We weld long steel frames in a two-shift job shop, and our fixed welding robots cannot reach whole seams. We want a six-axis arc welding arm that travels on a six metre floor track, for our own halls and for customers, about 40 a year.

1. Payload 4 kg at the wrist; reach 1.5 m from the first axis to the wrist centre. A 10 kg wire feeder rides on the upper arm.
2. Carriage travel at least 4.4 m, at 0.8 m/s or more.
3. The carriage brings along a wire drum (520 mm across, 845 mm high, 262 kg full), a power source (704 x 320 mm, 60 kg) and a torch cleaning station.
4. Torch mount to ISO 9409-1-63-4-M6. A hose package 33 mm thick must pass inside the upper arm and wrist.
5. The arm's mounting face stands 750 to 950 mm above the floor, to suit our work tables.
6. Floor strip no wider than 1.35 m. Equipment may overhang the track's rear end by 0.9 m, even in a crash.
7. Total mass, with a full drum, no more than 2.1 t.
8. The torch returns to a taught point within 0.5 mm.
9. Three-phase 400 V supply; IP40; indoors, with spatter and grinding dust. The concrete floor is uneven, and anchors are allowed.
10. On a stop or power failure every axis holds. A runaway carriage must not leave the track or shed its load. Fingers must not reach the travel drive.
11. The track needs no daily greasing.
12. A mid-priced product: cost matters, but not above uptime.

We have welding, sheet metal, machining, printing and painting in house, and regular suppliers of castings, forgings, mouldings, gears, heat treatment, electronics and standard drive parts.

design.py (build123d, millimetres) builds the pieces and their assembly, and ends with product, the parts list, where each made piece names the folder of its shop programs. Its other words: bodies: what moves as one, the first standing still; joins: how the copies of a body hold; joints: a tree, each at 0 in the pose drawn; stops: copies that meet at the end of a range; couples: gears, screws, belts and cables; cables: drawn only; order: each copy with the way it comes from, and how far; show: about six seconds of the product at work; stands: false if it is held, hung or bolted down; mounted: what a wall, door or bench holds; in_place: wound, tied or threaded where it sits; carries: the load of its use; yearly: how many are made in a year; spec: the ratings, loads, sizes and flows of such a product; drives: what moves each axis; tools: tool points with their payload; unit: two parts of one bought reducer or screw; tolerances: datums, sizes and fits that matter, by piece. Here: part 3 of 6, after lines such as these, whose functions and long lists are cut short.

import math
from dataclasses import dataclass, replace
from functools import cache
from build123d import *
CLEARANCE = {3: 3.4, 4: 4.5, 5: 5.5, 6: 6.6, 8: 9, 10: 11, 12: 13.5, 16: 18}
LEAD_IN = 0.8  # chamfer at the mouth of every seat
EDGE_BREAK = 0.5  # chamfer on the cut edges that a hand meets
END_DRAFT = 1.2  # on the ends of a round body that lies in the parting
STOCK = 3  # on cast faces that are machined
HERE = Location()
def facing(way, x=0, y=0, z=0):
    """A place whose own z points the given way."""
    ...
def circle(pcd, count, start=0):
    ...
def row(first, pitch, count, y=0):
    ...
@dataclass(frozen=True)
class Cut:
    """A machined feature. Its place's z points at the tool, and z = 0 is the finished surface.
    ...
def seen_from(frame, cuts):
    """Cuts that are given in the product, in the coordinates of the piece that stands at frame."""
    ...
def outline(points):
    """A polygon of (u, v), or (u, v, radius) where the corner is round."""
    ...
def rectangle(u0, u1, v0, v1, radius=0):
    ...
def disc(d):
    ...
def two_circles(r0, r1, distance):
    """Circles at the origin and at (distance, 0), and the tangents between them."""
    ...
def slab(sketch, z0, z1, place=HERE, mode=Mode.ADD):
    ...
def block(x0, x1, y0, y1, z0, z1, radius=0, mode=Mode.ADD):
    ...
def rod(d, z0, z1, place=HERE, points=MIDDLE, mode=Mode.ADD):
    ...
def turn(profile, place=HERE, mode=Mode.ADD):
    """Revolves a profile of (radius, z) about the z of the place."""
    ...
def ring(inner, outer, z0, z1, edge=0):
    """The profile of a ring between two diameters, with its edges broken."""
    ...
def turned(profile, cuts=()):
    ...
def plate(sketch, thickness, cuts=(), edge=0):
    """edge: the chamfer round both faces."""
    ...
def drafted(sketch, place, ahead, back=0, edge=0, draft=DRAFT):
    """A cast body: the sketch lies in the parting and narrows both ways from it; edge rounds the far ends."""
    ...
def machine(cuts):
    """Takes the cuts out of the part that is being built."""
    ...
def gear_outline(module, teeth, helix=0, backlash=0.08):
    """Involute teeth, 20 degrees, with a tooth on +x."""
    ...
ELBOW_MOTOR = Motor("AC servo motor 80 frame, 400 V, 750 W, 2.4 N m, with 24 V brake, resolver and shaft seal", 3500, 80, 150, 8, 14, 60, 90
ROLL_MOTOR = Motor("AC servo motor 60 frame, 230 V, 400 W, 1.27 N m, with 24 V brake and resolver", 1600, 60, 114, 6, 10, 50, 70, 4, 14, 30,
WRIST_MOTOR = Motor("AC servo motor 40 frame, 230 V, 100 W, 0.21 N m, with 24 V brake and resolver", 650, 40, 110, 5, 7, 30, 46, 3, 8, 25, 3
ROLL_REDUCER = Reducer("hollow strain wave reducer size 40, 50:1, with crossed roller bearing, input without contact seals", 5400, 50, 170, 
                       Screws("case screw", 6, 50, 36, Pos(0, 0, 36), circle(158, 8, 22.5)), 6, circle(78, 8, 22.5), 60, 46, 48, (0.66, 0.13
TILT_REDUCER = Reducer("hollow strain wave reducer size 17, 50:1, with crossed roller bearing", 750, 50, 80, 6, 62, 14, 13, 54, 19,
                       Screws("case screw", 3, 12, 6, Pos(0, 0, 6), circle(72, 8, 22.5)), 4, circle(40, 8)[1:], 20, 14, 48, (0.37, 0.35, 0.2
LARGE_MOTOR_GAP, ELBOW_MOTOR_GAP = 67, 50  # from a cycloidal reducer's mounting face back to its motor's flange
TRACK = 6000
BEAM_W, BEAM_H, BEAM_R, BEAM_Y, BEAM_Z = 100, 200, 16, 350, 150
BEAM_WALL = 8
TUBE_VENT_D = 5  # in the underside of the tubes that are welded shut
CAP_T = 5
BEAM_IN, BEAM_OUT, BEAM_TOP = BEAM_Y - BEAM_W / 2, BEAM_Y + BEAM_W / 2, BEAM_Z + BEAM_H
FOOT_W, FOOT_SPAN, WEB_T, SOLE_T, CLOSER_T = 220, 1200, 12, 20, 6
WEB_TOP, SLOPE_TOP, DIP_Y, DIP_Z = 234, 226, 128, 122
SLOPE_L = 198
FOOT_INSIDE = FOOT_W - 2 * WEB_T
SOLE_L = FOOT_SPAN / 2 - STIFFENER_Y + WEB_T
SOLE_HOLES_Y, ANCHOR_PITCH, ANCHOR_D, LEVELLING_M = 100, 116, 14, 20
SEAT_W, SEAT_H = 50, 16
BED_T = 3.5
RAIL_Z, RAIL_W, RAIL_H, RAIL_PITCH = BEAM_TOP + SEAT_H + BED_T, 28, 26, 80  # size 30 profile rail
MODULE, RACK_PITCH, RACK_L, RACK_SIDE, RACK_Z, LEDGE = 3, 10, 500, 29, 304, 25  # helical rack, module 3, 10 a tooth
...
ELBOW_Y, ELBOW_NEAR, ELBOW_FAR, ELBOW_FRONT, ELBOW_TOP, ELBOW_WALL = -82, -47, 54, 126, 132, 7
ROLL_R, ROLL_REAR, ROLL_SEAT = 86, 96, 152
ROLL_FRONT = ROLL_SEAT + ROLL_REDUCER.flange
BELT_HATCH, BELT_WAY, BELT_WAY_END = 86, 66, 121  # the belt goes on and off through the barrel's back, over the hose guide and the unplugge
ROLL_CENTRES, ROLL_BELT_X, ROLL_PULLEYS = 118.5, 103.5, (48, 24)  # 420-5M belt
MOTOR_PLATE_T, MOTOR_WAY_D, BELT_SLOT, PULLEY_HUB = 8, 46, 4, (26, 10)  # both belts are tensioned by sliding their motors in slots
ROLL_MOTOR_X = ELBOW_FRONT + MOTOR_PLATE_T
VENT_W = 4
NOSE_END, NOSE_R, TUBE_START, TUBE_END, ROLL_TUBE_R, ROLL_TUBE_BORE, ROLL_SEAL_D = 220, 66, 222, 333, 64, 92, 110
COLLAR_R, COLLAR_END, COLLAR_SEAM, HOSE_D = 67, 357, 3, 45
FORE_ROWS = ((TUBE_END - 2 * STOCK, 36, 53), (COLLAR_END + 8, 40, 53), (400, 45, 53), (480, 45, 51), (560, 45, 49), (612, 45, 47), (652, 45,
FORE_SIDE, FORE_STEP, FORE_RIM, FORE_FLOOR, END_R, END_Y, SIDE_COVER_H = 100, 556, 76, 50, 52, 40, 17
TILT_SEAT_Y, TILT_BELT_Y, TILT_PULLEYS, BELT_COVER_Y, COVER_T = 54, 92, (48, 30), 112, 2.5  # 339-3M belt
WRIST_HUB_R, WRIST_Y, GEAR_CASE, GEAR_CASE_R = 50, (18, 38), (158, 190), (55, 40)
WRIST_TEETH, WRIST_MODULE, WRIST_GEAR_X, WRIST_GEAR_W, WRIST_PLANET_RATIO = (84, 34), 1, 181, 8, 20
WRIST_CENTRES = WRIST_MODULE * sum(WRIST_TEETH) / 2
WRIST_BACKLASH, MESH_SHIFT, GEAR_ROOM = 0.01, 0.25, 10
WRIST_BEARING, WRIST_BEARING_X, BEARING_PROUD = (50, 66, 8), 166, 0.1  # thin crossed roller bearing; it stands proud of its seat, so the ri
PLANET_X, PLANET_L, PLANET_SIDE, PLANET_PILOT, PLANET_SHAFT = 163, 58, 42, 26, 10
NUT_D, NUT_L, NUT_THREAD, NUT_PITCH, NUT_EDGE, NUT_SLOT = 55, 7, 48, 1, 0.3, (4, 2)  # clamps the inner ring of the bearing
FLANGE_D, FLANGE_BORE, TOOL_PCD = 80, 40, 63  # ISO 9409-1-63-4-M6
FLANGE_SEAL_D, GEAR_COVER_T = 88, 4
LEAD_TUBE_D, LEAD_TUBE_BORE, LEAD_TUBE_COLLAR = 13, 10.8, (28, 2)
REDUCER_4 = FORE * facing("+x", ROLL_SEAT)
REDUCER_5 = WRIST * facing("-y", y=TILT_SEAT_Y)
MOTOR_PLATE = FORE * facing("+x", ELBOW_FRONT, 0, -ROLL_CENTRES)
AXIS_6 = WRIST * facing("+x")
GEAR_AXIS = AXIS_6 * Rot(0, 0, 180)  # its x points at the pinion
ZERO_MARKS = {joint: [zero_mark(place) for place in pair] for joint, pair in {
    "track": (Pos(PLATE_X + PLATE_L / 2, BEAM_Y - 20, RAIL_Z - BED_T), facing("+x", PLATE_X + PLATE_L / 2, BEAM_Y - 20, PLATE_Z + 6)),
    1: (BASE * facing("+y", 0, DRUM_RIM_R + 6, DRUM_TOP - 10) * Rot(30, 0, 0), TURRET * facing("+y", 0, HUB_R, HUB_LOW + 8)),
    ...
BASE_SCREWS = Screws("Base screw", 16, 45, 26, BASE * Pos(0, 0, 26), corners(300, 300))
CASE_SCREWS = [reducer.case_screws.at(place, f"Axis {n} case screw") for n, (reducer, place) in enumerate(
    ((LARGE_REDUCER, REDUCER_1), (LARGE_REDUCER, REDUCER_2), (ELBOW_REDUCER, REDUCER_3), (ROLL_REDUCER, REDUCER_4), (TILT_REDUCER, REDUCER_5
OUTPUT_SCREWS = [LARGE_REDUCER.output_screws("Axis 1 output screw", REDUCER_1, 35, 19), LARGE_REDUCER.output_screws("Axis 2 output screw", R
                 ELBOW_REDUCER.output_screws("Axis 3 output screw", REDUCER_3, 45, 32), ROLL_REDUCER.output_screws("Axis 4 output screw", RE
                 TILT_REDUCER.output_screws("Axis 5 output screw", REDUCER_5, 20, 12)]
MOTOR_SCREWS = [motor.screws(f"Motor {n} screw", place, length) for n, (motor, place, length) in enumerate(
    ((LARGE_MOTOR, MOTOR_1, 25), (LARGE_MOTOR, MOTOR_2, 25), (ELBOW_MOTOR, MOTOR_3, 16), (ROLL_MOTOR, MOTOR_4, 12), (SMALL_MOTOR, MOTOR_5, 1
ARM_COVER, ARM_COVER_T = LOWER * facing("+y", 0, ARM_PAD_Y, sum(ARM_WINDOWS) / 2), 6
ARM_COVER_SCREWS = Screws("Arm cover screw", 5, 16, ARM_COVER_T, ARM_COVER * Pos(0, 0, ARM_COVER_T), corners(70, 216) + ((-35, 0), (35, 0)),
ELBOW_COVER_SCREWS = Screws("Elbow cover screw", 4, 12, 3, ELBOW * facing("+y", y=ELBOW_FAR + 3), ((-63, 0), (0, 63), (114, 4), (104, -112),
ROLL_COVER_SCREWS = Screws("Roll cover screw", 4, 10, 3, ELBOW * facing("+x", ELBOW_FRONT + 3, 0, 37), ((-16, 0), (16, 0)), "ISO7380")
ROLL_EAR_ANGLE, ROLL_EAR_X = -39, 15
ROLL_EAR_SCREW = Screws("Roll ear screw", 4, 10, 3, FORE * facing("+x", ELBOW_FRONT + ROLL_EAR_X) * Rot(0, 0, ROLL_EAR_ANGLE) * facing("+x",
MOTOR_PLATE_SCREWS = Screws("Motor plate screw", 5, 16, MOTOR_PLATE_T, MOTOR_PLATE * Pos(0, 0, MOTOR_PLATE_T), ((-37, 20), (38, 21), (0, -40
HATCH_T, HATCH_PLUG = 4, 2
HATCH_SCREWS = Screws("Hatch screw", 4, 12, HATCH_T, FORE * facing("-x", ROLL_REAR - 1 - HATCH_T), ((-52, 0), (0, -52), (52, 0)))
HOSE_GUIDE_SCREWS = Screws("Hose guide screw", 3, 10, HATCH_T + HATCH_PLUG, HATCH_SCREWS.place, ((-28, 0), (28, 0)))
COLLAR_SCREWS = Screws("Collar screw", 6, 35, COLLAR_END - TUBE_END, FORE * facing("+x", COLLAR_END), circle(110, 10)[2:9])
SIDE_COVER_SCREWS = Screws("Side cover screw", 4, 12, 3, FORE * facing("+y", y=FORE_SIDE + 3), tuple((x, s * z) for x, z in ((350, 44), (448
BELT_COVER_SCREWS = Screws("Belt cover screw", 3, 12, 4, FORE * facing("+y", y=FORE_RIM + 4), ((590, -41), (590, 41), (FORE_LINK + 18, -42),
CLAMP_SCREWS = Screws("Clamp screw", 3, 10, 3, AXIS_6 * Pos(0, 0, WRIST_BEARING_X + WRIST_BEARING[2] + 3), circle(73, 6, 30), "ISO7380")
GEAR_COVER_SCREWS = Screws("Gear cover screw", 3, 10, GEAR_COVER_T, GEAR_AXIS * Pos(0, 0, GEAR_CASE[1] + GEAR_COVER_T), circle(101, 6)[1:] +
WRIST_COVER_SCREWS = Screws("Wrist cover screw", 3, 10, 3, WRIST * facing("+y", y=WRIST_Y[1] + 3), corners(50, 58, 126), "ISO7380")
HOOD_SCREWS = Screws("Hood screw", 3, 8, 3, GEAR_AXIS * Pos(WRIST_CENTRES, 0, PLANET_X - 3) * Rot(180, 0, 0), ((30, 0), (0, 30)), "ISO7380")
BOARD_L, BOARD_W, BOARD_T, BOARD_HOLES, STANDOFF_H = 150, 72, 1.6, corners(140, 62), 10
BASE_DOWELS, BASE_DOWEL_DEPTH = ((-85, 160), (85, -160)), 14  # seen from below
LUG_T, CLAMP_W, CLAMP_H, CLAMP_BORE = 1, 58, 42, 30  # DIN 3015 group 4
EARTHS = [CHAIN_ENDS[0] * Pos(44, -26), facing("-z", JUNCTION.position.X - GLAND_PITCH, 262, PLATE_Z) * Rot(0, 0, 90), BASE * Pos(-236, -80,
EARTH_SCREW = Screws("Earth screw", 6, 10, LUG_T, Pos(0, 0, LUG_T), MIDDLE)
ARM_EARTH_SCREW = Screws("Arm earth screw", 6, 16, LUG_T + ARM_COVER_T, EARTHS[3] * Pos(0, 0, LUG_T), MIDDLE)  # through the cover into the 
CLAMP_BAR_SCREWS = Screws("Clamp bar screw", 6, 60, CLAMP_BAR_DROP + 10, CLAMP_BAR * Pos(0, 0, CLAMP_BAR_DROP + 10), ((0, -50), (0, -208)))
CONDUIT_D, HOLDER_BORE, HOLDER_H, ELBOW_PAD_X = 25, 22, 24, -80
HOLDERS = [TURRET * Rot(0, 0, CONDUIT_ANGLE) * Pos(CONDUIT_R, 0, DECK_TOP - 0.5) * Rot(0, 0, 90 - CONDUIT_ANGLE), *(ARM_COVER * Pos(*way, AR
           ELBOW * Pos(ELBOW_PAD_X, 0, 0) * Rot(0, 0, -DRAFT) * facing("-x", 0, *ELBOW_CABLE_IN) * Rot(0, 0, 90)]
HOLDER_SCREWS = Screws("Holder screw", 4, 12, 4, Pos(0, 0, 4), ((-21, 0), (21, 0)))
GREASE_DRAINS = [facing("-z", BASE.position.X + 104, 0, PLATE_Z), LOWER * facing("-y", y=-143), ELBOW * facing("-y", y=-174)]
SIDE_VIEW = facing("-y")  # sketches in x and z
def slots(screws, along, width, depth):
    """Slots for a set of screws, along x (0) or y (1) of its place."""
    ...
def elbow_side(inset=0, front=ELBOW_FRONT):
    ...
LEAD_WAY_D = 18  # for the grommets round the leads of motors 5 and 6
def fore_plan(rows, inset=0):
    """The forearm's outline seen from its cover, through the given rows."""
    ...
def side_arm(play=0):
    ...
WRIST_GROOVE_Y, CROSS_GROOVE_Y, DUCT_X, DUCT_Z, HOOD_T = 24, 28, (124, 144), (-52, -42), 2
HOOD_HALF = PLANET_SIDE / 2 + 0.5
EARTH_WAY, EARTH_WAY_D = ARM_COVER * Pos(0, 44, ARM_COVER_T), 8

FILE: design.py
ARM_COVER_HOLES = seen_from(ARM_COVER, [*ARM_COVER_SCREWS.holes(), *ARM_EARTH_SCREW.holes(), Cut("drill", "earth lead", EARTH_WAY, EARTH_WAY_D, ARM_COVER_T, through=True),
                                        *(Cut("drill", "harness way", holder, CONDUIT_D, ARM_COVER_T, through=True) for holder in HOLDERS[1:3])])
ARM_COVER_CUTS = seen_from(ARM_COVER, [cut for holder in HOLDERS[1:3] for cut in HOLDER_SCREWS.at(holder).threads(through=ARM_COVER_T)])


def make_arm_cover():
    return plate(rectangle(-42, 42, -117, 117, 8), ARM_COVER_T, ARM_COVER_HOLES + ARM_COVER_CUTS)


ELBOW_COVER = ELBOW * facing("+y", y=ELBOW_FAR)


def make_elbow_cover():
    """A lid with a hood over motor 3."""
    reach, half, t = ELBOW_MOTOR_GAP + ELBOW_Y + ELBOW_MOTOR.length - ELBOW_FAR + 3, ELBOW_MOTOR.frame / 2 + 4, COVER_T
    with BuildPart() as part:
        slab(elbow_side(2), -3, 0, Rot(180, 0, 0))
        add(drafted(rectangle(-half - t - 2, half + t + 2, -half - 26 - t, half + t + 2, 14), HERE, reach + t, edge=8))
        add(drafted(rectangle(-half - 2, half + 2, -half - 26, half + 2, 14 - t), HERE, reach, edge=8 - t), mode=Mode.SUBTRACT)
        machine(seen_from(ELBOW_COVER, ELBOW_COVER_SCREWS.holes()))
    return part.part


MOTOR_PLATE_CUTS = [Cut("seat", "motor's pilot", Pos(0, 0, MOTOR_PLATE_T), ROLL_MOTOR.pilot + 0.04, MOTOR_PLATE_T + 0.5, core=ROLL_MOTOR.pilot - 8),
                    *seen_from(MOTOR_PLATE, [slots(MOTOR_PLATE_SCREWS, 1, CLEARANCE[MOTOR_PLATE_SCREWS.size], MOTOR_PLATE_T + 0.5)])]
MOTOR_PLATE_JIG = seen_from(MOTOR_PLATE, MOTOR_SCREWS[3].threads(through=MOTOR_PLATE_T))
TONGUE_W = 16

def make_motor_plate():
    """Carries motor 4, leads its heat into the elbow housing on a film of paste, and slides to tension its belt."""
    half = TONGUE_W / 2
    edge = [(-30, -29, 3), (-half, -29, 2), (-half, -49, 4), (half, -49, 4), (half, -29, 2), (30, -29, 3), (30, 10, 4), (44.5, 13, 4), (44.5, 29, 3), (-43, 29, 3), (-43, 11, 4), (-30, 4, 4)]
    return plate(outline(edge), MOTOR_PLATE_T, MOTOR_PLATE_CUTS + MOTOR_PLATE_JIG)


ROLL_COVER = FORE * facing("+x", ELBOW_FRONT)
NOSE_OUTSIDE = ((ROLL_R, 0), (ROLL_R, 9), (NOSE_R, 27), (NOSE_R, NOSE_END - ROLL_FRONT - 1))


def make_roll_cover():
    length, low, t = MOTOR_PLATE_T + ROLL_MOTOR.length + 4, -ROLL_CENTRES - ROLL_MOTOR.frame / 2 - 4, COVER_T

    def section(x, half, top, wall):
        return Pos(0, 0, x) * outline([(-half + wall, top + wall), (-36 + wall, low + wall, 6 - wall), (49 - wall, low + wall, 6 - wall), (half + 1 - wall, top + wall)])

    with BuildPart() as part:
        loft([section(0, 59, -60, 0), section(length, 46, -44, 0)])
        loft([section(-1, 59, -60, t), section(length - t, 46, -44, t)], mode=Mode.SUBTRACT)
        block(-24, 24, low - 16, low + 1, 0, 3, 4)
        block(-TONGUE_W / 2 - 0.5, TONGUE_W / 2 + 0.5, low - 17, low + t + 1, -1, MOTOR_PLATE_T + 6, mode=Mode.SUBTRACT)  # passes the motor plate's tongue
        for z, _ in row(26, 10, 9):  # air comes in under the sealed motor, and leaves high on the far side
            block(-24, 24, low - 1, low + t + 1, z, z + VENT_W, mode=Mode.SUBTRACT)
            block(30, 62, -116, -86, z, z + VENT_W, mode=Mode.SUBTRACT)
        turn(ring(7, 10, length - 0.8, length), Pos(-24, -104), Mode.SUBTRACT)  # knock-out for a drain
        block(-62, 62, -88, -58, 0, STOCK + 1, mode=Mode.SUBTRACT)  # clears the cast face above the motor's seat
        step = ROLL_FRONT - ELBOW_FRONT
        turn([(0, -1), (ROLL_R + 1, -1), *((r + 1, step + z + 0.5) for r, z in NOSE_OUTSIDE[1:3]), (NOSE_R + 1, length + 1), (0, length + 1)], mode=Mode.SUBTRACT)
        ear = Rot(0, 0, ROLL_EAR_ANGLE - 12) * Plane.XZ.location * outline(ring(2 * ROLL_R, 2 * ROLL_R + 6, ROLL_EAR_X - 9, ROLL_EAR_X + 9))
        revolve(ear, Axis.Z, 17)  # lies on the barrel
        machine(seen_from(ROLL_COVER, ROLL_COVER_SCREWS.holes() + replace(ROLL_EAR_SCREW, grip=4).holes()))
    return part.part


NOSE = FORE * facing("+x", ROLL_FRONT)
NOSE_L, NOSE_PILOT, SEAL_D, SEAL_W = NOSE_END - ROLL_FRONT, ROLL_REDUCER.pilot / 2 + 0.02, 125, 8
NOSE_OUTER = [(ROLL_R - 0.6, 0), (ROLL_R, 0.6), *NOSE_OUTSIDE[1:], (NOSE_R - 1, NOSE_L)]
NOSE_INNER = [(SEAL_D / 2 + 0.6, NOSE_L), (SEAL_D / 2, NOSE_L - 0.6), (SEAL_D / 2, NOSE_L - SEAL_W - 1), (60, NOSE_L - SEAL_W - 1), (60, 19), (NOSE_PILOT, 9), (NOSE_PILOT, LEAD_IN), (NOSE_PILOT + LEAD_IN, 0)]
NOSE_CUTS = seen_from(NOSE, replace(CASE_SCREWS[3], grip=CASE_SCREWS[3].grip - ROLL_REDUCER.flange).holes(16))
NOSE_RECESS = Cut("bore", "recess", Pos(0, 0, NOSE_L), 32, NOSE_L - 13, circle(2 * ROLL_R + 2, 1, 140))
NOSE_JIG = seen_from(NOSE, [ZERO_MARKS[4][0]])


def make_nose():
    """Sits on the reducer of axis 4, and holds its outer seal."""
    return turned(NOSE_OUTER + NOSE_INNER, [*NOSE_CUTS, NOSE_RECESS, *NOSE_JIG])


ROLL_TUBE = REDUCER_4 * Pos(0, 0, ROLL_REDUCER.output)
ROLL_TUBE_L, ROLL_TUBE_STEP = TUBE_END - ROLL_SEAT - ROLL_REDUCER.output, TUBE_START - ROLL_SEAT - ROLL_REDUCER.output
ROLL_TUBE_OUTER = [(ROLL_SEAL_D / 2 - 0.8, -3), (ROLL_SEAL_D / 2, -1), (ROLL_SEAL_D / 2, ROLL_TUBE_STEP), (ROLL_TUBE_R - 1, ROLL_TUBE_STEP), (ROLL_TUBE_R, ROLL_TUBE_STEP + 1),
                   (ROLL_TUBE_R, ROLL_TUBE_L - COLLAR_SEAM), (ROLL_TUBE_R - COLLAR_SEAM, ROLL_TUBE_L), (48.97, ROLL_TUBE_L), (48.97, ROLL_TUBE_L + 2.5), (48.47, ROLL_TUBE_L + 3)]
ROLL_TUBE_INNER = [(ROLL_TUBE_BORE / 2, ROLL_TUBE_L + 3), (ROLL_TUBE_BORE / 2, 14), (24, 14), (24, 0), (ROLL_REDUCER.output_d / 2 + 0.02, 0),
                   (ROLL_REDUCER.output_d / 2 + 0.02, -2.4), (ROLL_REDUCER.output_d / 2 + 0.62, -3)]
ROLL_WINDOW_X = 308  # the harness leaves the tube here
ROLL_TUBE_CUTS = seen_from(ROLL_TUBE, [
    Cut("drill", "output screw holes", ROLL_TUBE * Rot(180, 0, 0), 6.6, 14, OUTPUT_SCREWS[3].points, through=True), *COLLAR_SCREWS.threads(),
    Cut("bore", "harness window", FORE * facing("+y", ROLL_WINDOW_X, ROLL_TUBE_R), LEAD_WAY_D, 21)])
ROLL_TUBE_JIG = seen_from(ROLL_TUBE, [ZERO_MARKS[4][1]])


def make_roll_tube():
    return turned(ROLL_TUBE_OUTER + ROLL_TUBE_INNER, ROLL_TUBE_CUTS + ROLL_TUBE_JIG)


HOSE_GUIDE = FORE * facing("+x", ROLL_REAR - 1)
GUIDE_R, GUIDE_WALL, GUIDE_BORE, GUIDE_FLANGE = HOSE_D / 2 - 0.3, 1.2, 35, (66, 5)
INSERT_D, INSERT_L = 4, 4
INSERTS = [HOSE_GUIDE_SCREWS.place * Pos(x, y, -HOSE_GUIDE_SCREWS.grip) for x, y in HOSE_GUIDE_SCREWS.points]
GUIDE_L, GUIDE_WINDOW = COLLAR_END - ROLL_REAR - 7, (124, 164)
GUIDE_OFFSET = GUIDE_R - GUIDE_WALL - GUIDE_BORE / 2


def make_hose_guide():
    """Lines axis 4 from the barrel's back to the collar, which steadies its end. The hose has the bore to itself;
    the leads of motors 5 and 6 lie in a channel under it, and leave by a window to coil round the outside."""
    bore, (flange, t) = Pos(0, GUIDE_OFFSET), GUIDE_FLANGE
    with BuildSketch() as channel:
        Circle(GUIDE_R - GUIDE_WALL)
        add(rectangle(-14, 14, -GUIDE_R, 0), mode=Mode.INTERSECT)
        add(bore * disc(GUIDE_BORE + 2 * GUIDE_WALL), mode=Mode.SUBTRACT)
    with BuildSketch() as window:
        add(rectangle(-GUIDE_R, GUIDE_R, -GUIDE_R - 1, -7))
        add(bore * disc(GUIDE_BORE + 2 * GUIDE_WALL), mode=Mode.SUBTRACT)
    with BuildPart() as part:
        turn([(0, -HATCH_T), (GUIDE_R - 0.3, -HATCH_T), (GUIDE_R, 1 - HATCH_T), (GUIDE_R, HATCH_PLUG), (flange / 2, HATCH_PLUG), (flange / 2, HATCH_PLUG + t - 1), (flange / 2 - 1, HATCH_PLUG + t),
              (GUIDE_R, HATCH_PLUG + t), (GUIDE_R, GUIDE_L - 2), (GUIDE_R - 0.3, GUIDE_L), (0, GUIDE_L)])
        turn([(0, -HATCH_T), (GUIDE_BORE / 2 + 0.1, -HATCH_T), (GUIDE_BORE / 2, 1 - HATCH_T), (GUIDE_BORE / 2, GUIDE_L), (0, GUIDE_L)], bore, Mode.SUBTRACT)
        slab(channel.sketch, -HATCH_T, GUIDE_WINDOW[0], mode=Mode.SUBTRACT)
        slab(window.sketch, *GUIDE_WINDOW, mode=Mode.SUBTRACT)
        rod(INSERT_D, HATCH_PLUG, HATCH_PLUG + t, points=HOSE_GUIDE_SCREWS.points, mode=Mode.SUBTRACT)
    return part.part


def make_hatch_cover():
    """Holds the hose guide, and comes off without it, over the plug of the leads."""
    rise, r = 60 * math.tan(math.radians(END_DRAFT)), BELT_HATCH / 2 - 0.2
    with BuildSketch() as rim:
        Circle(58)
        add(rectangle(-60, 60, -BELT_HATCH / 2 - 3, 60), mode=Mode.INTERSECT)
    with BuildPart() as part:
        slab(rim.sketch, -HATCH_T, HATCH_PLUG)
        slab(outline([(0, 0), (60, rise), (60, 3), (-60, 3), (-60, rise)]), -60, 60, SIDE_VIEW, Mode.SUBTRACT)  # it beds on the barrel's drafted back
        turn([(0, -1), (r, -1), (r, HATCH_PLUG - 0.5), (r - 0.5, HATCH_PLUG), (0, HATCH_PLUG)])
        rod(2 * GUIDE_R + 0.5, -HATCH_T, HATCH_PLUG, mode=Mode.SUBTRACT)
        machine(seen_from(HOSE_GUIDE, replace(HATCH_SCREWS, grip=HATCH_T + HATCH_PLUG).holes() + HOSE_GUIDE_SCREWS.holes()))
    return part.part


LEAD_TUBE = REDUCER_5 * facing("-z", z=TILT_REDUCER.output)


def make_lead_tube():
    """Turns with the wrist, and keeps the leads of motor 6 off the fast hollow shaft of axis 5."""
    (collar, t), a, b, seat = LEAD_TUBE_COLLAR, LEAD_TUBE_BORE / 2, LEAD_TUBE_D / 2, TILT_REDUCER.input_d / 2 - 0.05
    end = TILT_REDUCER.output + TILT_REDUCER.input_back + 2
    return turned([(a, -t, 6), (collar / 2, -t), (collar / 2, 0), (seat, 0), (seat, 6), (seat - 0.8, 7), (b, 7), (b, end), (a, end, 0.6)])


SIDE_COVER = FORE * facing("+y", TUBE_END, FORE_SIDE)


def make_side_cover():
    """Closes the beam, and reaches back over the harness beside the roll tube."""
    rear, t, top = ROLL_MOTOR_X + ROLL_MOTOR.length + 6 - TUBE_END, COVER_T, SIDE_COVER_H
    rows = [(max(x, TUBE_END) - TUBE_END, y, half) for x, y, half in FORE_ROWS[:4]] + [(FORE_STEP - TUBE_END - 0.3, 0, FORE_ROWS[4][2])]
    half = rows[0][2]
    with BuildPart() as part:
        slab(fore_plan(rows), 0, top)
        slab(outline([(rear, top, 6), (rear, -70), (0, -70), (0, top)]), -half, half, facing("-y"))
        slab(outline([(rear + t, top - t, 4), (rear + t, -71), (1, -71), (1, top - t)]), t - half, half - t, facing("-y"), Mode.SUBTRACT)
        slab(fore_plan(rows[:-1] + [(rows[-1][0] - t, *rows[-1][1:])], t), 0, top - t, mode=Mode.SUBTRACT)
        screws = replace(SIDE_COVER_SCREWS, place=SIDE_COVER.inverse() * SIDE_COVER_SCREWS.place)
        rod(13, -screws.grip, top - screws.grip - 1, screws.place, screws.points)
        block(-0.4, 1, -half - 1, half + 1, -71, 0, mode=Mode.SUBTRACT)
        rod(2 * ROLL_TUBE_R + 1.5, rear - 1, 1, facing("+x", z=-FORE_SIDE), mode=Mode.SUBTRACT)
        block(rear - 1, 1, -half - 1, half + 1, -71, 37 - FORE_SIDE, mode=Mode.SUBTRACT)
        machine([replace(cut, d=8.6) if cut.kind == "sink" else cut for cut in screws.holes(top)])
    return part.part


BELT_COVER = WRIST * facing("+y", y=FORE_RIM)


def make_belt_cover():
    height, t, step = BELT_COVER_Y - FORE_RIM, COVER_T, FORE_STEP + 0.3 - FORE_LINK
    rows = [(step, 0, FORE_ROWS[4][2])] + [(x - FORE_LINK, y, half) for x, y, half in FORE_ROWS[5:]]
    with BuildPart() as part:
        slab(fore_plan(rows), 0, height)
        turn([(0, 0), (END_R, 0), (END_R, height, 5), (0, height)])
        add(drafted(rectangle(-84, 16, -16, 16, 14), Pos(0, 0, height - 1), 15, edge=6, draft=5))  # channel for the cables of motor 6
        slab(outline([(-126, -40), (-120, -52, 4), (-76, -52, 4), (-62, -36)]), 6, height)  # pad for a hose clip
        rod(4, 47, 52, facing("-y"), row(-112, 14, 3, 18), Mode.SUBTRACT)
        rod(5, END_R - 1, END_R + 3, facing("+x", z=height - 8))  # pip at the tip
        slab(fore_plan(rows, t), 0, height - t, mode=Mode.SUBTRACT)
        rod(2 * (END_R - t), 0, height - t - 1, mode=Mode.SUBTRACT)
        add(drafted(rectangle(t - 84, 16 - t, t - 16, 16 - t, 14 - t), Pos(0, 0, height - 4), 18 - t, edge=4, draft=4), mode=Mode.SUBTRACT)
        block(step, step + t, t - rows[0][2] - 1, rows[0][2] - t + 1, FORE_SIDE - FORE_RIM, height - 1)
        screws = replace(BELT_COVER_SCREWS, place=BELT_COVER.inverse() * BELT_COVER_SCREWS.place)
        rod(11, -screws.grip, height - screws.grip - 2, screws.place, screws.points)
        machine(screws.holes(height))
    return part.part


WRIST_COVER = WRIST * facing("+y", y=WRIST_Y[1])


def make_wrist_cover():
    """Closes the grooves of the leads of motor 6; their plugs pass its duct."""
    (x0, x1), (low, high), t, across = DUCT_X, DUCT_Z, HOOD_T, facing("+x")
    reach = WRIST_Y[1] + WRIST_CENTRES - HOOD_HALF - t - 0.3
    floor, inner = CROSS_GROOVE_Y - WRIST_Y[1], WRIST_Y[0] - 0.5 - WRIST_Y[1]
    with BuildPart() as part:
        slab(outline([(t - low, 3, 12), (t - low, -reach), (-high - t, -reach), (-high - t, inner), (30, inner), (30, 3)]), x0 - t, x1 + t, across)
        slab(outline([(-low, 0, 10), (-low, -reach), (-high, -reach), (-high, floor - 8, 3), (-high - 8, floor), (30, floor), (30, 0)]), x0, x1, across, Mode.SUBTRACT)
        slab(side_arm(0.3), -30, 0, mode=Mode.SUBTRACT)
        block(94, GEAR_CASE[0] - 0.3, -35, 35, 0, 3, 4)
        block(END_R + 2, 96, -19, 19, 0, 1.8, 4)
        block(END_R + 2, END_R + 8, -6, 6, WRIST_GROOVE_Y + 5 - WRIST_Y[1], 0, 2)  # holds the leads down in their groove
        machine(seen_from(WRIST_COVER, WRIST_COVER_SCREWS.holes()))
    return part.part


MOTOR_HOOD = WRIST * Pos(0, -WRIST_CENTRES)


def make_motor_hood():
    """Slides over motor 6 and its gearbox from behind; the leads come into its chin."""
    (x0, x1), (low, high), t, half = DUCT_X, DUCT_Z, HOOD_T, HOOD_HALF
    rear, belly = PLANET_X - PLANET_L - WRIST_MOTOR.length - 1, -WRIST_MOTOR.frame / 2 - WRIST_MOTOR.box - 1

    def side(wall, front):
        return outline([(rear - wall, half + wall, 2 + wall), (front, half + wall), (front, belly - wall), (x1 + wall, belly - wall), (x1 + wall, low - wall),
                        (x0 - 24, low - wall, 20), (rear + 60, belly - wall, 20), (rear - wall, belly - wall, 2 + wall)])

    ears = replace(HOOD_SCREWS, place=MOTOR_HOOD.inverse() * HOOD_SCREWS.place)
    with BuildPart() as part:
        slab(side(t, PLANET_X), -half - t, half + t, SIDE_VIEW)
        flanks = part.faces().filter_by(Axis.Y)
        fillet([edge for edge in flanks.edges() if edge.center().X < PLANET_X - 1 and edge.center().Z > belly], t)
        for x, y in ears.points:
            slab(Rot(0, 0, math.degrees(math.atan2(y, x))) * rectangle(half, math.hypot(x, y) + 5, -7, 7, 1), -ears.grip, 0, ears.place)
        slab(side(0, PLANET_X + 1), -half, half, SIDE_VIEW, Mode.SUBTRACT)
        block(x0, x1 + t + 1, half, half + t + 1, low, high, mode=Mode.SUBTRACT)
        for x, _ in row(rear + 24, 12, 7):  # vents
            block(x, x + VENT_W, -half - t - 1, 1 - half, -12, 12, mode=Mode.SUBTRACT)
        machine(ears.holes())
    return part.part


GEAR_COVER = GEAR_AXIS * Pos(0, 0, GEAR_CASE[1])
GEAR_COVER_HOLES = seen_from(GEAR_COVER, GEAR_COVER_SCREWS.holes())
FLANGE_SEAL_SEAT = Cut("seat", "seal's seat", Pos(0, 0, GEAR_COVER_T), FLANGE_SEAL_D, GEAR_COVER_T + 0.5, core=FLANGE_SEAL_D - 2)
GEAR_COVER_JIG = seen_from(GEAR_COVER, [ZERO_MARKS[6][0]])


def make_gear_cover():
    """Lies on flange sealant, and holds the seal of the tool flange."""
    return plate(two_circles(GEAR_CASE_R[0] + 1, GEAR_CASE_R[1] + 1, WRIST_CENTRES), GEAR_COVER_T, [*GEAR_COVER_HOLES, FLANGE_SEAL_SEAT, *GEAR_COVER_JIG])


CLAMP_RING = CLAMP_SCREWS.place * Pos(0, 0, -3)
CLAMP_RING_HOLES = [*seen_from(CLAMP_RING, CLAMP_SCREWS.holes()), Cut("drill", "bore", Pos(0, 0, 3), 61, 3, through=True)]


def make_clamp_ring():
    """Holds the outer ring of the bearing of axis 6."""
    return plate(disc(80), 3, CLAMP_RING_HOLES)


JOURNAL_R, JOURNAL_START, TAIL_START, TAIL_RELIEF = WRIST_BEARING[0] / 2 + 0.005, WRIST_BEARING_X + 0.5, WRIST_BEARING_X - NUT_L - 0.5, (46.5, 1.5)  # the journal is ground to k5
RING_GEAR_R, PINION_6_R = (WRIST_MODULE * (teeth / 2 + 1) for teeth in WRIST_TEETH)
TOOL_FLANGE_OUTER = [(r, z - WRIST_LINK) for r, z in (
    (NUT_THREAD / 2 - 0.7, TAIL_START), (NUT_THREAD / 2, TAIL_START + 0.7), (NUT_THREAD / 2, JOURNAL_START - TAIL_RELIEF[1]), (TAIL_RELIEF[0] / 2, JOURNAL_START - TAIL_RELIEF[1]),
    (TAIL_RELIEF[0] / 2, JOURNAL_START), (JOURNAL_R - 0.4, JOURNAL_START), (JOURNAL_R, JOURNAL_START + 0.4), (JOURNAL_R, WRIST_BEARING_X + WRIST_BEARING[2]), (NUT_D / 2, WRIST_BEARING_X + WRIST_BEARING[2]),
    (NUT_D / 2, WRIST_GEAR_X), (RING_GEAR_R, WRIST_GEAR_X), (RING_GEAR_R, WRIST_GEAR_X + WRIST_GEAR_W), (FLANGE_D / 2, WRIST_GEAR_X + WRIST_GEAR_W),
    (FLANGE_D / 2, WRIST_LINK - 0.8), (FLANGE_D / 2 - 0.8, WRIST_LINK))]
TOOL_FLANGE_INNER = [(FLANGE_BORE / 2 + 0.8, 0), (FLANGE_BORE / 2, -0.8), (FLANGE_BORE / 2, TAIL_START - WRIST_LINK)]  # 40 H7 pilot for the torch's mount
TOOL_FLANGE_CUTS = [Cut("tap", "tool screws", HERE, 6, 10, circle(TOOL_PCD, 4, 45)), Cut("ream", "tool dowel", HERE, 6, 8, ((TOOL_PCD / 2, 0),)),
                    *seen_from(AXIS_6 * Pos(0, 0, WRIST_LINK), [ZERO_MARKS[6][1]])]


def teeth_of(module, teeth, z0, z1, outer):
    """Cuts the gaps of a spur gear."""
    with BuildSketch() as gaps:
        Circle(outer + 1)
        add(gear_outline(module, teeth, backlash=WRIST_BACKLASH), mode=Mode.SUBTRACT)
    slab(gaps.sketch, z0, z1, mode=Mode.SUBTRACT)


def make_tool_flange():
    """The hollow flange, in one with its ring gear."""
    with BuildPart() as part:
        turn([(r + 0.5 * (r == RING_GEAR_R), z) for r, z in TOOL_FLANGE_OUTER] + TOOL_FLANGE_INNER)
        teeth_of(WRIST_MODULE, WRIST_TEETH[0], WRIST_GEAR_X - WRIST_LINK, WRIST_GEAR_X + WRIST_GEAR_W - WRIST_LINK, RING_GEAR_R)
        machine(TOOL_FLANGE_CUTS)
    return part.part


NUT_CUTS = [Cut("pocket", "spanner slots", facing("-z") * Rot(0, 0, angle), NUT_SLOT[0], NUT_SLOT[1], size=(NUT_D + 12, NUT_SLOT[0] + 0.2)) for angle in (0, 90)]


def make_flange_nut():
    """Clamps the bearing's inner ring against the flange's shoulder with 5 kN; a peg spanner holds it while the flange is turned."""
    return turned(ring(NUT_THREAD, NUT_D, 0, NUT_L, NUT_EDGE), NUT_CUTS)


WRIST_KEY, WRIST_KEYWAY = 3, 6.4  # DIN 6885 3 x 3


def make_wrist_pinion():
    with BuildPart() as part:
        slab(gear_outline(WRIST_MODULE, WRIST_TEETH[1], backlash=WRIST_BACKLASH), 0, WRIST_GEAR_W)
        rod(PLANET_SHAFT, 0, WRIST_GEAR_W, mode=Mode.SUBTRACT)
        block(0, WRIST_KEYWAY, -WRIST_KEY / 2, WRIST_KEY / 2, 0, WRIST_GEAR_W, mode=Mode.SUBTRACT)
    return part.part


def make_board():
    """Reads the resolvers and keeps their turn counts."""
    return plate(rectangle(-BOARD_L / 2, BOARD_L / 2, -BOARD_W / 2, BOARD_W / 2), BOARD_T, [Cut("drill", "fixings", Pos(0, 0, BOARD_T), 3.2, BOARD_T, BOARD_HOLES, through=True)])


# ---------------------------------------------------------------- the track's pieces
ALONG = facing("+x")  # sketches in y and z


def tube(width, height, wall, radius, z0, z1, place=HERE):
    slab(rectangle(-width / 2, width / 2, -height / 2, height / 2, radius), z0, z1, place)
    slab(rectangle(wall - width / 2, width / 2 - wall, wall - height / 2, height / 2 - wall, radius - wall), z0, z1, place, Mode.SUBTRACT)


def tube_vent(x, height, wall):
    return [Cut("drill", "vent", facing("-z", x, 0, -height / 2), TUBE_VENT_D, wall, through=True)]


BEAM_L = TRACK - 2 * CAP_T
BEAM_VENT = tube_vent(0, BEAM_H, BEAM_WALL)
BEAM_CUTS = seen_from(BEAM_PLACE, GUARD_SCREWS.threads(through=BEAM_WALL))


def make_beam():
    with BuildPart() as part:
        tube(BEAM_W, BEAM_H, BEAM_WALL, BEAM_R, -BEAM_L / 2, BEAM_L / 2, ALONG)
        machine(BEAM_VENT + BEAM_CUTS)
    return part.part


def make_beam_cap():
    return plate(rectangle(-BEAM_W / 2, BEAM_W / 2, -BEAM_H / 2, BEAM_H / 2, BEAM_R), CAP_T)


WEB_FLANK = [(FOOT_SPAN / 2, 0), (FOOT_SPAN / 2, SOLE_T), (BEAM_OUT + 12, WEB_TOP), (BEAM_OUT, WEB_TOP)]


def make_foot_web():
    """Its flanks are chamfered; its other edges lie on the floor or in welds."""
    half = [*WEB_FLANK, (BEAM_OUT, BEAM_Z), (BEAM_IN, BEAM_Z), (BEAM_IN, SLOPE_TOP), (DIP_Y, DIP_Z)]
    with BuildPart() as part:
        slab(outline(half + [(-y, z) for y, z in half[::-1]]), 0, WEB_T)
        chamfer([edge for edge in part.faces().filter_by(Plane.XY).edges() if abs(edge.center().X) > BEAM_OUT + 1], EDGE_BREAK)
    return part.part


SOLE_HOLES = [Cut("drill", "anchors", Pos(0, SOLE_HOLES_Y, SOLE_T), ANCHOR_D, SOLE_T, row(-ANCHOR_PITCH / 2, ANCHOR_PITCH, 2), through=True)]
SOLE_CUTS = [Cut("tap", "levelling screw", Pos(0, SOLE_HOLES_Y, SOLE_T), LEVELLING_M, SOLE_T, through=True)]


def make_sole():
    return plate(rectangle(-FOOT_INSIDE / 2, FOOT_INSIDE / 2, 0, SOLE_L), SOLE_T, SOLE_HOLES + SOLE_CUTS)


def make_stiffener():
    return plate(rectangle(-FOOT_INSIDE / 2, FOOT_INSIDE / 2, SOLE_T, BEAM_Z), WEB_T)


def make_slope_plate():
    return plate(rectangle(-FOOT_W / 2, FOOT_W / 2, 2, 2 + SLOPE_L), CLOSER_T)


def make_middle_plate():
    return plate(rectangle(-FOOT_W / 2, FOOT_W / 2, 2 - DIP_Y, DIP_Y - 2), CLOSER_T)


SEAT_TOP = Pos(0, 0, -BED_T)
RAIL_SEAT_CUTS = [*RAIL_SCREWS.threads(through=SEAT_H), Cut("ream", "datum pins", SEAT_TOP, PIN_D, SEAT_H, RAIL_PINS, through=True), *seen_from(SIDES[1] * RAIL_PLACE, [ZERO_MARKS["track"][0]])]
RACK_SEAT_CUTS = seen_from(RACKS[0], [cut for rack in RACKS for cut in (*RACK_SCREWS.at(rack).threads(through=SEAT_H), Cut("ream", "pins", rack * SEAT_TOP, PIN_D, SEAT_H, RACK_PINS, through=True))])


def make_rail_seat():
    with BuildPart() as part:
        block(-TRACK / 2, TRACK / 2, -SEAT_W / 2, SEAT_W / 2, -BED_T - SEAT_H, -BED_T)
        machine(RAIL_SEAT_CUTS)
    return part.part


def make_rack_seat():
    with BuildPart() as part:
        block(0, TRACK, -RACK_GAP, LEDGE - RACK_GAP, -BED_T - SEAT_H, -BED_T)
        machine(RACK_SEAT_CUTS)
    return part.part


def make_rail_bed():
    """Waxed plugs in the seat's threads keep the screws' holes open."""
    with BuildPart() as part:
        block(-TRACK / 2, TRACK / 2, -RAIL_W / 2, RAIL_W / 2, -BED_T, 0)
        machine(RAIL_SCREWS.holes())
    return part.part


def make_rack_bed():
    """Its shoulder fills the gap between the rack's back and the beam."""
    with BuildPart() as part:
        block(0, TRACK, -RACK_GAP, LEDGE - RACK_GAP, -BED_T, 0)
        block(0, TRACK, -RACK_GAP, 0, 0, SHOULDER_H)
        machine(seen_from(RACKS[0], [cut for rack in RACKS for cut in (*RACK_SCREWS.at(rack).holes(), Cut("ream", "pins", rack, PIN_D, BED_T, RACK_PINS, through=True))]))
    return part.part


RACK_CUTS = [*(replace(cut, d=RACK_HOLE_D) if cut.kind == "drill" else cut for cut in replace(RACK_SCREWS, grip=RACK_FOOT).holes(RACK_SIDE - RACK_FOOT)),
             Cut("ream", "pins", Pos(0, 0, RACK_SIDE), PIN_D, RACK_SIDE, RACK_PINS, through=True)]
BACKLASH = 0.08


def make_rack():
    """Helical teeth that run on from one length into the next. Their flanks, like the pinion's, stay as cut, for no machine here grinds them"""
    slant, flank = math.tan(math.radians(HELIX)), math.tan(math.radians(20)) / math.cos(math.radians(HELIX))
    half = lambda y: RACK_PITCH / 4 + BACKLASH / 2 + (y - RACK_LINE) * flank
    root = RACK_LINE - 1.25 * MODULE
    with BuildPart() as gap:
        extrude(outline([(-half(root), root), (half(root), root), (half(RACK_SIDE), RACK_SIDE), (-half(RACK_SIDE), RACK_SIDE)]), RACK_SIDE * math.hypot(1, slant), dir=(slant, 0, 1))
    with BuildPart() as part:
        block(RACK_JOINT / 2, RACK_L - RACK_JOINT / 2, 0, RACK_SIDE, 0, RACK_SIDE)
        with Locations(row(-RACK_PITCH / 2 - slant * RACK_SIDE / 2, RACK_PITCH, RACK_L // RACK_PITCH + 2)):
            add(gap.part, mode=Mode.SUBTRACT)
        machine(RACK_CUTS)
    return part.part


def folded(points, t, r):
    """The section of a sheet whose outer face runs through the points, turning left at each; r is the radius inside."""
    def shifted(k):
        ways = [(Vector(b) - Vector(a)).normalized() for a, b in zip(points[max(k - 1, 0):k + 1], points[max(k - 1, 0) + 1:k + 2])]
        return (points[k][0] - t * sum(w.Y for w in ways), points[k][1] + t * sum(w.X for w in ways))

    last = len(points) - 1
    return outline([(*p, r + t) if 0 < k < last else p for k, p in enumerate(points)] + [(*shifted(k), r) if 0 < k < last else shifted(k) for k in range(last, -1, -1)])


GUARD = Pos(0, BEAM_OUT, GUARD_LOW)
GUARD_H, GUARD_W = GUARD_TOP - GUARD_LOW, BEAM_OUT + GUARD_T - GUARD_IN
GUARD_SECTION = [(GUARD_T, 0), (GUARD_T, GUARD_H), (GUARD_T - GUARD_W, GUARD_H), (GUARD_T - GUARD_W, GUARD_H - GUARD_LIP)]
GUARD_LENGTHS = [GUARD * Pos(x, 0) for x in range(-TRACK // 2, TRACK // 2, GUARD_L)]

GUARD_HOLES = seen_from(GUARD_LENGTHS[0], replace(GUARD_SCREWS, points=GUARD_SCREWS.points[:GUARD_L // GUARD_PITCH]).holes())


def make_guard():
    with BuildPart() as part:
        slab(folded(GUARD_SECTION, GUARD_T, GUARD_R), 0, GUARD_L, ALONG)
        chamfer(part.faces().filter_by(Plane.XY).sort_by(Axis.Z)[:2].edges().filter_by(Axis.X), EDGE_BREAK)  # the lower edge and the lip
        machine(GUARD_HOLES)
    return part.part


def make_guard_gusset():
    return plate(outline([(GUARD_T, 0), (GUARD_T, GUARD_H, 4), (GUARD_T - GUARD_W, GUARD_H, 4), (GUARD_T - GUARD_W, GUARD_H - 34), (-4, 0)]), GUARD_T)


TROUGH_SECTION = [(-TROUGH_W / 2, TROUGH_H), (-TROUGH_W / 2, 0), (TROUGH_W / 2, 0), (TROUGH_W / 2, TROUGH_H)]
TROUGH_SCREWS = (CHAIN_SCREWS.at(CHAIN_ENDS[0]), replace(EARTH_SCREW, grip=LUG_T + TROUGH_T).at(EARTHS[0]))
TROUGH_HOLES = seen_from(TROUGHS[1], [cut for screws in TROUGH_SCREWS for cut in screws.holes()])


def make_trough():
    with BuildPart() as part:
        slab(folded(TROUGH_SECTION, TROUGH_T, TROUGH_T), 0, TROUGH_L, ALONG)
        chamfer(part.faces().filter_by(Plane.XY).group_by(Axis.Z)[-1].edges().filter_by(Axis.X), EDGE_BREAK)
        machine(TROUGH_HOLES)
    return part.part


CHAIN_PAD = CHAIN_ENDS[0] * Pos(0, 0, -TROUGH_T)
CHAIN_PAD_CUTS = seen_from(CHAIN_PAD, [cut for screws in TROUGH_SCREWS for cut in screws.threads(through=CHAIN_PAD_T)])


def make_chain_pad():
    """Under the trough, so that the chain lies on its floor."""
    with BuildPart() as part:
        block(-35, 55, -CHAIN_W / 2, CHAIN_W / 2, -CHAIN_PAD_T, 0)
        machine(CHAIN_PAD_CUTS)
    return part.part


CHAIN_SPACER_CUTS = [Cut("drill", "screws", Pos(0, 0, CHAIN_HEADROOM), CLEARANCE[CHAIN_SCREWS.size], CHAIN_HEADROOM, CHAIN_SCREWS.points, through=True)]


def make_chain_spacer():
    return plate(rectangle(-20, 30, -CHAIN_W / 2, CHAIN_W / 2), CHAIN_HEADROOM, CHAIN_SPACER_CUTS)


STOP_CUTS = [Cut("tap", "buffer's stud", facing("+x", STOP_BAR / 2, 0, BUFFER_Y + BEAM_IN), BUFFER_M, 22)]


def square_bar(side, length, cuts=()):
    return plate(rectangle(-side / 2, side / 2, -side / 2, side / 2), length, cuts)


def make_stop_block():
    return square_bar(STOP_BAR, STOP_L, STOP_CUTS)


# ---------------------------------------------------------------- the carriage's pieces
CARRIAGE = Pos(PLATE_X, 0, PLATE_Z)
CARRIAGE_HOLES = seen_from(CARRIAGE, [Cut("drill", "gearbox's nose", Pos(DRIVE_X, DRIVE_Y, DECK), GEARBOX_NOSE + 5, PLATE_T, through=True),
                                      Cut("pocket", "window for the glands", JUNCTION, 12, PLATE_T, size=FLOOR_WINDOW),
                                      Cut("drill", "way to axis 1", Pos(BASE.position.X, 0, DECK), ACCESS_D, PLATE_T, through=True)])
CARRIAGE_CUTS = seen_from(CARRIAGE, [
    *STRIKER_SCREWS.holes(), *PEDESTAL_SCREWS.holes(), *JUNCTION_SCREWS.holes(),
    *(cut for screws in (SHROUD_SCREWS, EARTH_SCREW.at(EARTHS[1]), CLAMP_BAR_SCREWS, DISTRIBUTOR_SCREWS, *map(TUBE_CLIP_SCREW.at, TUBE_CLIPS)) for cut in screws.threads()),
    *(cut for screws in (MOUNT_SCREWS, STAND_SCREWS, BEARER_SCREWS, CHAIN_SPACER_SCREWS) for cut in screws.threads(through=PLATE_T)),
    Cut("tap", "felt wheel's pin", facing("-z", FELT_X, FELT_Y, PLATE_Z), 12, 14), Cut("tap", "oiler", OILER, 10, 14),
    Cut("tap", "grease drain", GREASE_DRAINS[0], 10, PLATE_T, through=True), ZERO_MARKS["track"][1]])
CARRIAGE_SEATS = seen_from(CARRIAGE, [*BLOCK_SCREWS.holes(PLATE_T - BLOCK_SCREWS.grip),
                                      Cut("ream", "pedestal's dowels", facing("-z", PEDESTAL_X, 0, PLATE_Z), DOWEL_D, PLATE_T, tuple((x, -y) for x, y in PEDESTAL_DOWELS), through=True)])


def make_carriage_plate():
    half = [(PLATE_L / 2, PLATE_W / 2), (NOTCH_L - PLATE_L / 2, PLATE_W / 2), (NOTCH_L - PLATE_L / 2, NOTCH_Y), (-PLATE_L / 2, NOTCH_Y)]
    return plate(outline(half + [(x, -y) for x, y in half[::-1]]), PLATE_T, CARRIAGE_HOLES + CARRIAGE_SEATS + CARRIAGE_CUTS, EDGE_BREAK)


MOUNT = GEARBOX * Pos(0, 0, -MOUNT_T)
MOUNT_OUTER = [(MOUNT_D / 2 - 1, 0), (MOUNT_D / 2, 1), (MOUNT_D / 2, MOUNT_T - 1), (MOUNT_D / 2 - 1, MOUNT_T)]
MOUNT_INNER = [(GEARBOX_NOSE / 2 + 0.82, MOUNT_T), (GEARBOX_NOSE / 2 + 0.02, MOUNT_T - 0.8), (GEARBOX_NOSE / 2 + 0.02, 0)]
MOUNT_CUTS = seen_from(MOUNT, [replace(MOUNT_SCREWS.holes()[0], d=10), *GEARBOX_SCREWS.holes(MOUNT_T - GEARBOX_SCREWS.grip)])  # wide holes: the ring shifts to set the mesh


def make_gearbox_mount():
    return turned(MOUNT_OUTER + MOUNT_INNER, MOUNT_CUTS)


PINION_KEYWAY = PINION_BORE / 2 + 3.3  # DIN 6885 10 x 8


def helical(teeth, width, backlash=BACKLASH):
    """A right-handed wheel for the rack, with a tooth on +x at half its width."""
    twist = math.degrees(width * math.tan(math.radians(HELIX)) / (teeth * RACK_PITCH / math.pi / 2))
    add(Solid.extrude_linear_with_rotation(Rot(0, 0, -twist / 2) * gear_outline(MODULE, teeth, HELIX, backlash), (0, 0, 0), (0, 0, width), twist))


PINION_THINNING = (0, 0.12)  # the limits of its teeth below full thickness


def make_pinion():
    """Its teeth are drawn at their thin limit."""
    with BuildPart() as part:
        helical(PINION_TEETH, PINION_W, max(PINION_THINNING))
        rod(PINION_BORE + 0.02, 0, PINION_W, mode=Mode.SUBTRACT)
        block(0, PINION_KEYWAY, -PINION_KEY / 2, PINION_KEY / 2, 0, PINION_W, mode=Mode.SUBTRACT)
    return part.part


SPACER_PROFILE = ring(PINION_BORE + 0.3, 42, 0, SPACER_L, 0.5)


def make_pinion_spacer():
    return turned(SPACER_PROFILE)


END_WASHER_HOLES = [Cut("drill", "screw", Pos(0, 0, WASHER_T), CLEARANCE[PINION_SCREW.size], WASHER_T, through=True)]


def make_end_washer():
    return plate(disc(WASHER_D), WASHER_T, END_WASHER_HOLES)


FELT_PIN = Pos(FELT_X, FELT_Y, RACK_Z)
FELT_PIN_TOP, FELT_JOURNAL = PLATE_Z - RACK_Z, FELT_W + 0.5
FELT_PIN_OUTER = [(FELT_BORE / 2 - 0.6, 0), (FELT_BORE / 2 - 0.04, 0.56), (FELT_BORE / 2 - 0.04, FELT_JOURNAL), (10, FELT_JOURNAL), (10, FELT_PIN_TOP), (4.7, FELT_PIN_TOP),
                  (4.7, FELT_PIN_TOP + 3), (6, FELT_PIN_TOP + 3), (6, FELT_PIN_TOP + 11.8), (4.8, FELT_PIN_TOP + 13)]
OIL_FITTING = facing("+y", 0, 10, OIL_INLET)
FELT_PIN_JIG = [Cut("drill", "oil way", facing("-z"), 5, OIL_INLET + 6), Cut("tap", "end screw", facing("-z"), 6, 13), Cut("tap", "oil inlet", OIL_FITTING, 6, 7),
                Cut("drill", "oil outlet", facing("+y", 0, FELT_BORE / 2, OIL_OUTLET), 2, 5), Cut("drill", "tommy bar", facing("+x", 10, 0, 80), 8, 20, through=True)]


def make_felt_pin():
    """Hollow: the oil reaches the felt through it."""
    return turned([(0, 0), *FELT_PIN_OUTER, (0, FELT_PIN_TOP + 13)], FELT_PIN_JIG)


STRIKER, STRIKER_L = Pos(STRIKER_X, BUFFER_Y, STRIKER_LOW), PLATE_Z - STRIKER_LOW
STRIKER_CUTS = seen_from(STRIKER, STRIKER_SCREWS.threads() + SWITCH_BAR_SCREWS.threads())


def make_striker():
    """Hangs under the carriage and meets the buffers."""
    return square_bar(STOP_BAR, STRIKER_L, STRIKER_CUTS)


SWITCH_BAR_HOLES = seen_from(SWITCH_BAR, SWITCH_BAR_SCREWS.holes())
SWITCH_BAR_CUTS = seen_from(SWITCH_BAR, [cut for switch in SWITCHES for cut in SWITCH_SCREWS.at(switch).threads(through=SWITCH_BAR_T)])


def make_switch_bar():
    reach, half = SWITCH_X + SWITCH_SIDE / 2, 15
    return plate(rectangle(-reach, reach, -half, half, 3), SWITCH_BAR_T, SWITCH_BAR_HOLES + SWITCH_BAR_CUTS)


SHROUD = Pos(SHROUD_X, SHROUD_Y, SHROUD_LOW)
SHROUD_H, SHROUD_FLOOR = PLATE_Z - SHROUD_LOW, BEAM_IN - LEDGE - SHROUD_GAP + SHROUD_Y
OIL_WAY, OIL_WAY_D = facing("+y", FELT_X, SHROUD_Y, RACK_Z + OIL_INLET), 10
SHROUD_HOLES = seen_from(SHROUD, [*SHROUD_SCREWS.holes(), Cut("drill", "oil tube", OIL_WAY, OIL_WAY_D, SHROUD_T, through=True)])


def make_shroud():
    t = SHROUD_T
    with BuildPart() as part:
        slab(outline([(-SHROUD_FLOOR, 0), (0, 0, 2 * t), (0, SHROUD_H - t, t), (SHROUD_LIP, SHROUD_H - t), (SHROUD_LIP, SHROUD_H), (-t, SHROUD_H, 2 * t), (-t, t, t), (-SHROUD_FLOOR, t)]), 0, SHROUD_L, ALONG)
        machine(SHROUD_HOLES)
    return part.part


def make_shroud_end():
    gap, top = SHROUD_GAP, PLATE_Z - 1
    edge = [(SHROUD_Y, SHROUD_LOW, 2 * SHROUD_T), (SHROUD_Y, top), (SEAT_W / 2 - BEAM_Y + gap, top), (SEAT_W / 2 - BEAM_Y + gap, BEAM_TOP + gap), (gap - BEAM_IN, BEAM_TOP + gap),
                (gap - BEAM_IN, RACK_Z + RACK_SIDE + gap), (RACK_BACK + RACK_SIDE + gap, RACK_Z + RACK_SIDE + gap), (RACK_BACK + RACK_SIDE + gap, RACK_Z - gap),
                (LEDGE - BEAM_IN + gap, RACK_Z - gap), (LEDGE - BEAM_IN + gap, SHROUD_LOW)]
    return plate(outline([(y - SHROUD_Y, z - SHROUD_LOW, *radius) for y, z, *radius in edge]), SHROUD_T)


PEDESTAL_FOOT, PEDESTAL_HEAD = Pos(PEDESTAL_X, 0, DECK), Pos(PEDESTAL_X, 0, PEDESTAL_TOP - FLANGE_T)
PEDESTAL_FOOT_HOLES = [Cut("pocket", "opening", Pos(0, 0, FLANGE_T), 80, FLANGE_T, size=(440, 280))]
PEDESTAL_FOOT_CUTS = [*seen_from(PEDESTAL_FOOT, PEDESTAL_SCREWS.threads(through=FLANGE_T)),
                      Cut("ream", "dowels", facing("-z"), DOWEL_D, FLANGE_T, tuple((x, -y) for x, y in PEDESTAL_DOWELS), through=True)]
PEDESTAL_HEAD_HOLES = seen_from(PEDESTAL_HEAD, [Cut("drill", "way to the screws of axis 1", BASE, ACCESS_D, FLANGE_T, through=True)])
PEDESTAL_HEAD_CUTS = seen_from(PEDESTAL_HEAD, [
    *BASE_SCREWS.threads(through=FLANGE_T), Cut("ream", "dowels", BASE, DOWEL_D, FLANGE_T, tuple((x, -y) for x, y in BASE_DOWELS), through=True),
    Cut("drill", "holes for other arms", BASE, 14, FLANGE_T, ((195, 0), (-185, -214), (-185, 214)), through=True)])


def make_pedestal_foot():
    return plate(rectangle(-FLANGE_L / 2, FLANGE_L / 2, -FLANGE_W / 2, FLANGE_W / 2, FLANGE_R), FLANGE_T, PEDESTAL_FOOT_HOLES + PEDESTAL_FOOT_CUTS, EDGE_BREAK)


def make_pedestal_head():
    return plate(rectangle(-FLANGE_L / 2, FLANGE_L / 2, -FLANGE_W / 2, FLANGE_W / 2, FLANGE_R), FLANGE_T, PEDESTAL_HEAD_HOLES + PEDESTAL_HEAD_CUTS, EDGE_BREAK)


BOX_RETURN = 80  # the two seams lie at the back
BOX_SEAMS = ((-BOX_L / 2, BOX_RETURN - BOX_W / 2), (BOX_L / 2 - BOX_RETURN, BOX_W / 2))
BOX_FRONT = [BOX_SEAMS[0], (-BOX_L / 2, -BOX_W / 2), (BOX_L / 2, -BOX_W / 2), (BOX_L / 2, BOX_W / 2), BOX_SEAMS[1]]
BOX_BACK = [BOX_SEAMS[1], (-BOX_L / 2, BOX_W / 2), BOX_SEAMS[0]]


def make_pedestal_wall():
    return plate(folded(BOX_FRONT, BOX_T, BOX_R - BOX_T), BOX_H)


def make_pedestal_back():
    return plate(folded(BOX_BACK, BOX_T, BOX_R - BOX_T), BOX_H)


def square_tube(length, cuts=()):
    with BuildPart() as part:
        tube(TUBE, TUBE, TUBE_WALL, TUBE_R, 0, length, ALONG)
        machine(cuts)
    return part.part


def make_stand_leg():
    return square_tube(LEG_L)


STAND_FOOT_HOLES = [Cut("drill", "screw", Pos(STAND_FOOT_L, 0, STAND_T), CLEARANCE[STAND_SCREWS.size], STAND_T, through=True),
                    Cut("drill", "vent", Pos(0, 0, STAND_T), 10, STAND_T, through=True)]


def make_stand_foot():
    return plate(rectangle(-TUBE / 2, STAND_FOOT_L + 14, -TUBE / 2, TUBE / 2, TUBE_R), STAND_T, STAND_FOOT_HOLES)


STAND = Pos(STAND_X, STAND_Y, STAND_TOP - STAND_T)
STAND_TOP_CUTS = seen_from(STAND, CLEANER_SCREWS.threads(through=STAND_T))


def make_stand_top():
    return plate(rectangle(-STAND_SIDE / 2, STAND_SIDE / 2, -STAND_SIDE / 2, STAND_SIDE / 2, TUBE_R), STAND_T, STAND_TOP_CUTS, EDGE_BREAK)


BEARER_CUTS = [Cut("drill", "screws", Pos(-BEARER_X[0], 0, TUBE / 2), CLEARANCE[BEARER_SCREWS.size], TUBE, tuple((x, 0) for x, y in BEARER_SCREWS.points if y == BEARERS_Y[0]), through=True)]


def make_bearer():
    """Solid bar, for it holds the full drum 420 mm behind the plate's edge."""
    with BuildPart() as part:
        block(0, BEARER_X[1] - BEARER_X[0], -TUBE / 2, TUBE / 2, -TUBE / 2, TUBE / 2)
        machine(BEARER_CUTS)
    return part.part


CROSS_VENT, RUNNER_VENT = (tube_vent(length / 2, TUBE, TUBE_WALL) for length in (CROSS_L, RUNNER_L))


def make_cross_tube():
    return square_tube(CROSS_L, CROSS_VENT)


def make_runner():
    return square_tube(RUNNER_L, RUNNER_VENT)


def make_drum_post():
    return square_bar(POST, POST_H)


def make_rear_post():
    return square_bar(TUBE, POST_H)


def make_post_stub():
    """Carries a rear post, in line with the runner."""
    return square_bar(TUBE, STUB_L)


SHELF_HOLES = seen_from(SHELF, SOURCE_SCREWS.holes())


def make_shelf():
    return plate(rectangle(10 - SOURCE_L / 2, SOURCE_L / 2 - 10, 10 - SOURCE_W / 2, SOURCE_W / 2 - 10, 10), SHELF_T, SHELF_HOLES, EDGE_BREAK)


# ---------------------------------------------------------------- bought: servo motors, inside
def motor_section(m, notch):
    h, n, r = m.frame / 2, m.frame / 2 - notch, round(0.3 * notch)
    quarter = [(h, n, 1), (n, n, r), (n, h, 1)]
    return outline([((x * c - y * s), (x * s + y * c), radius) for c, s in ((1, 0), (0, 1), (-1, 0), (0, -1)) for x, y, radius in quarter])


def motor_bearings(m):
    """The width of the two bearings, and where each begins."""
    width = round(0.5 * m.journal) + 1
    return width, (-1 - width, m.back(0.62) + 1)
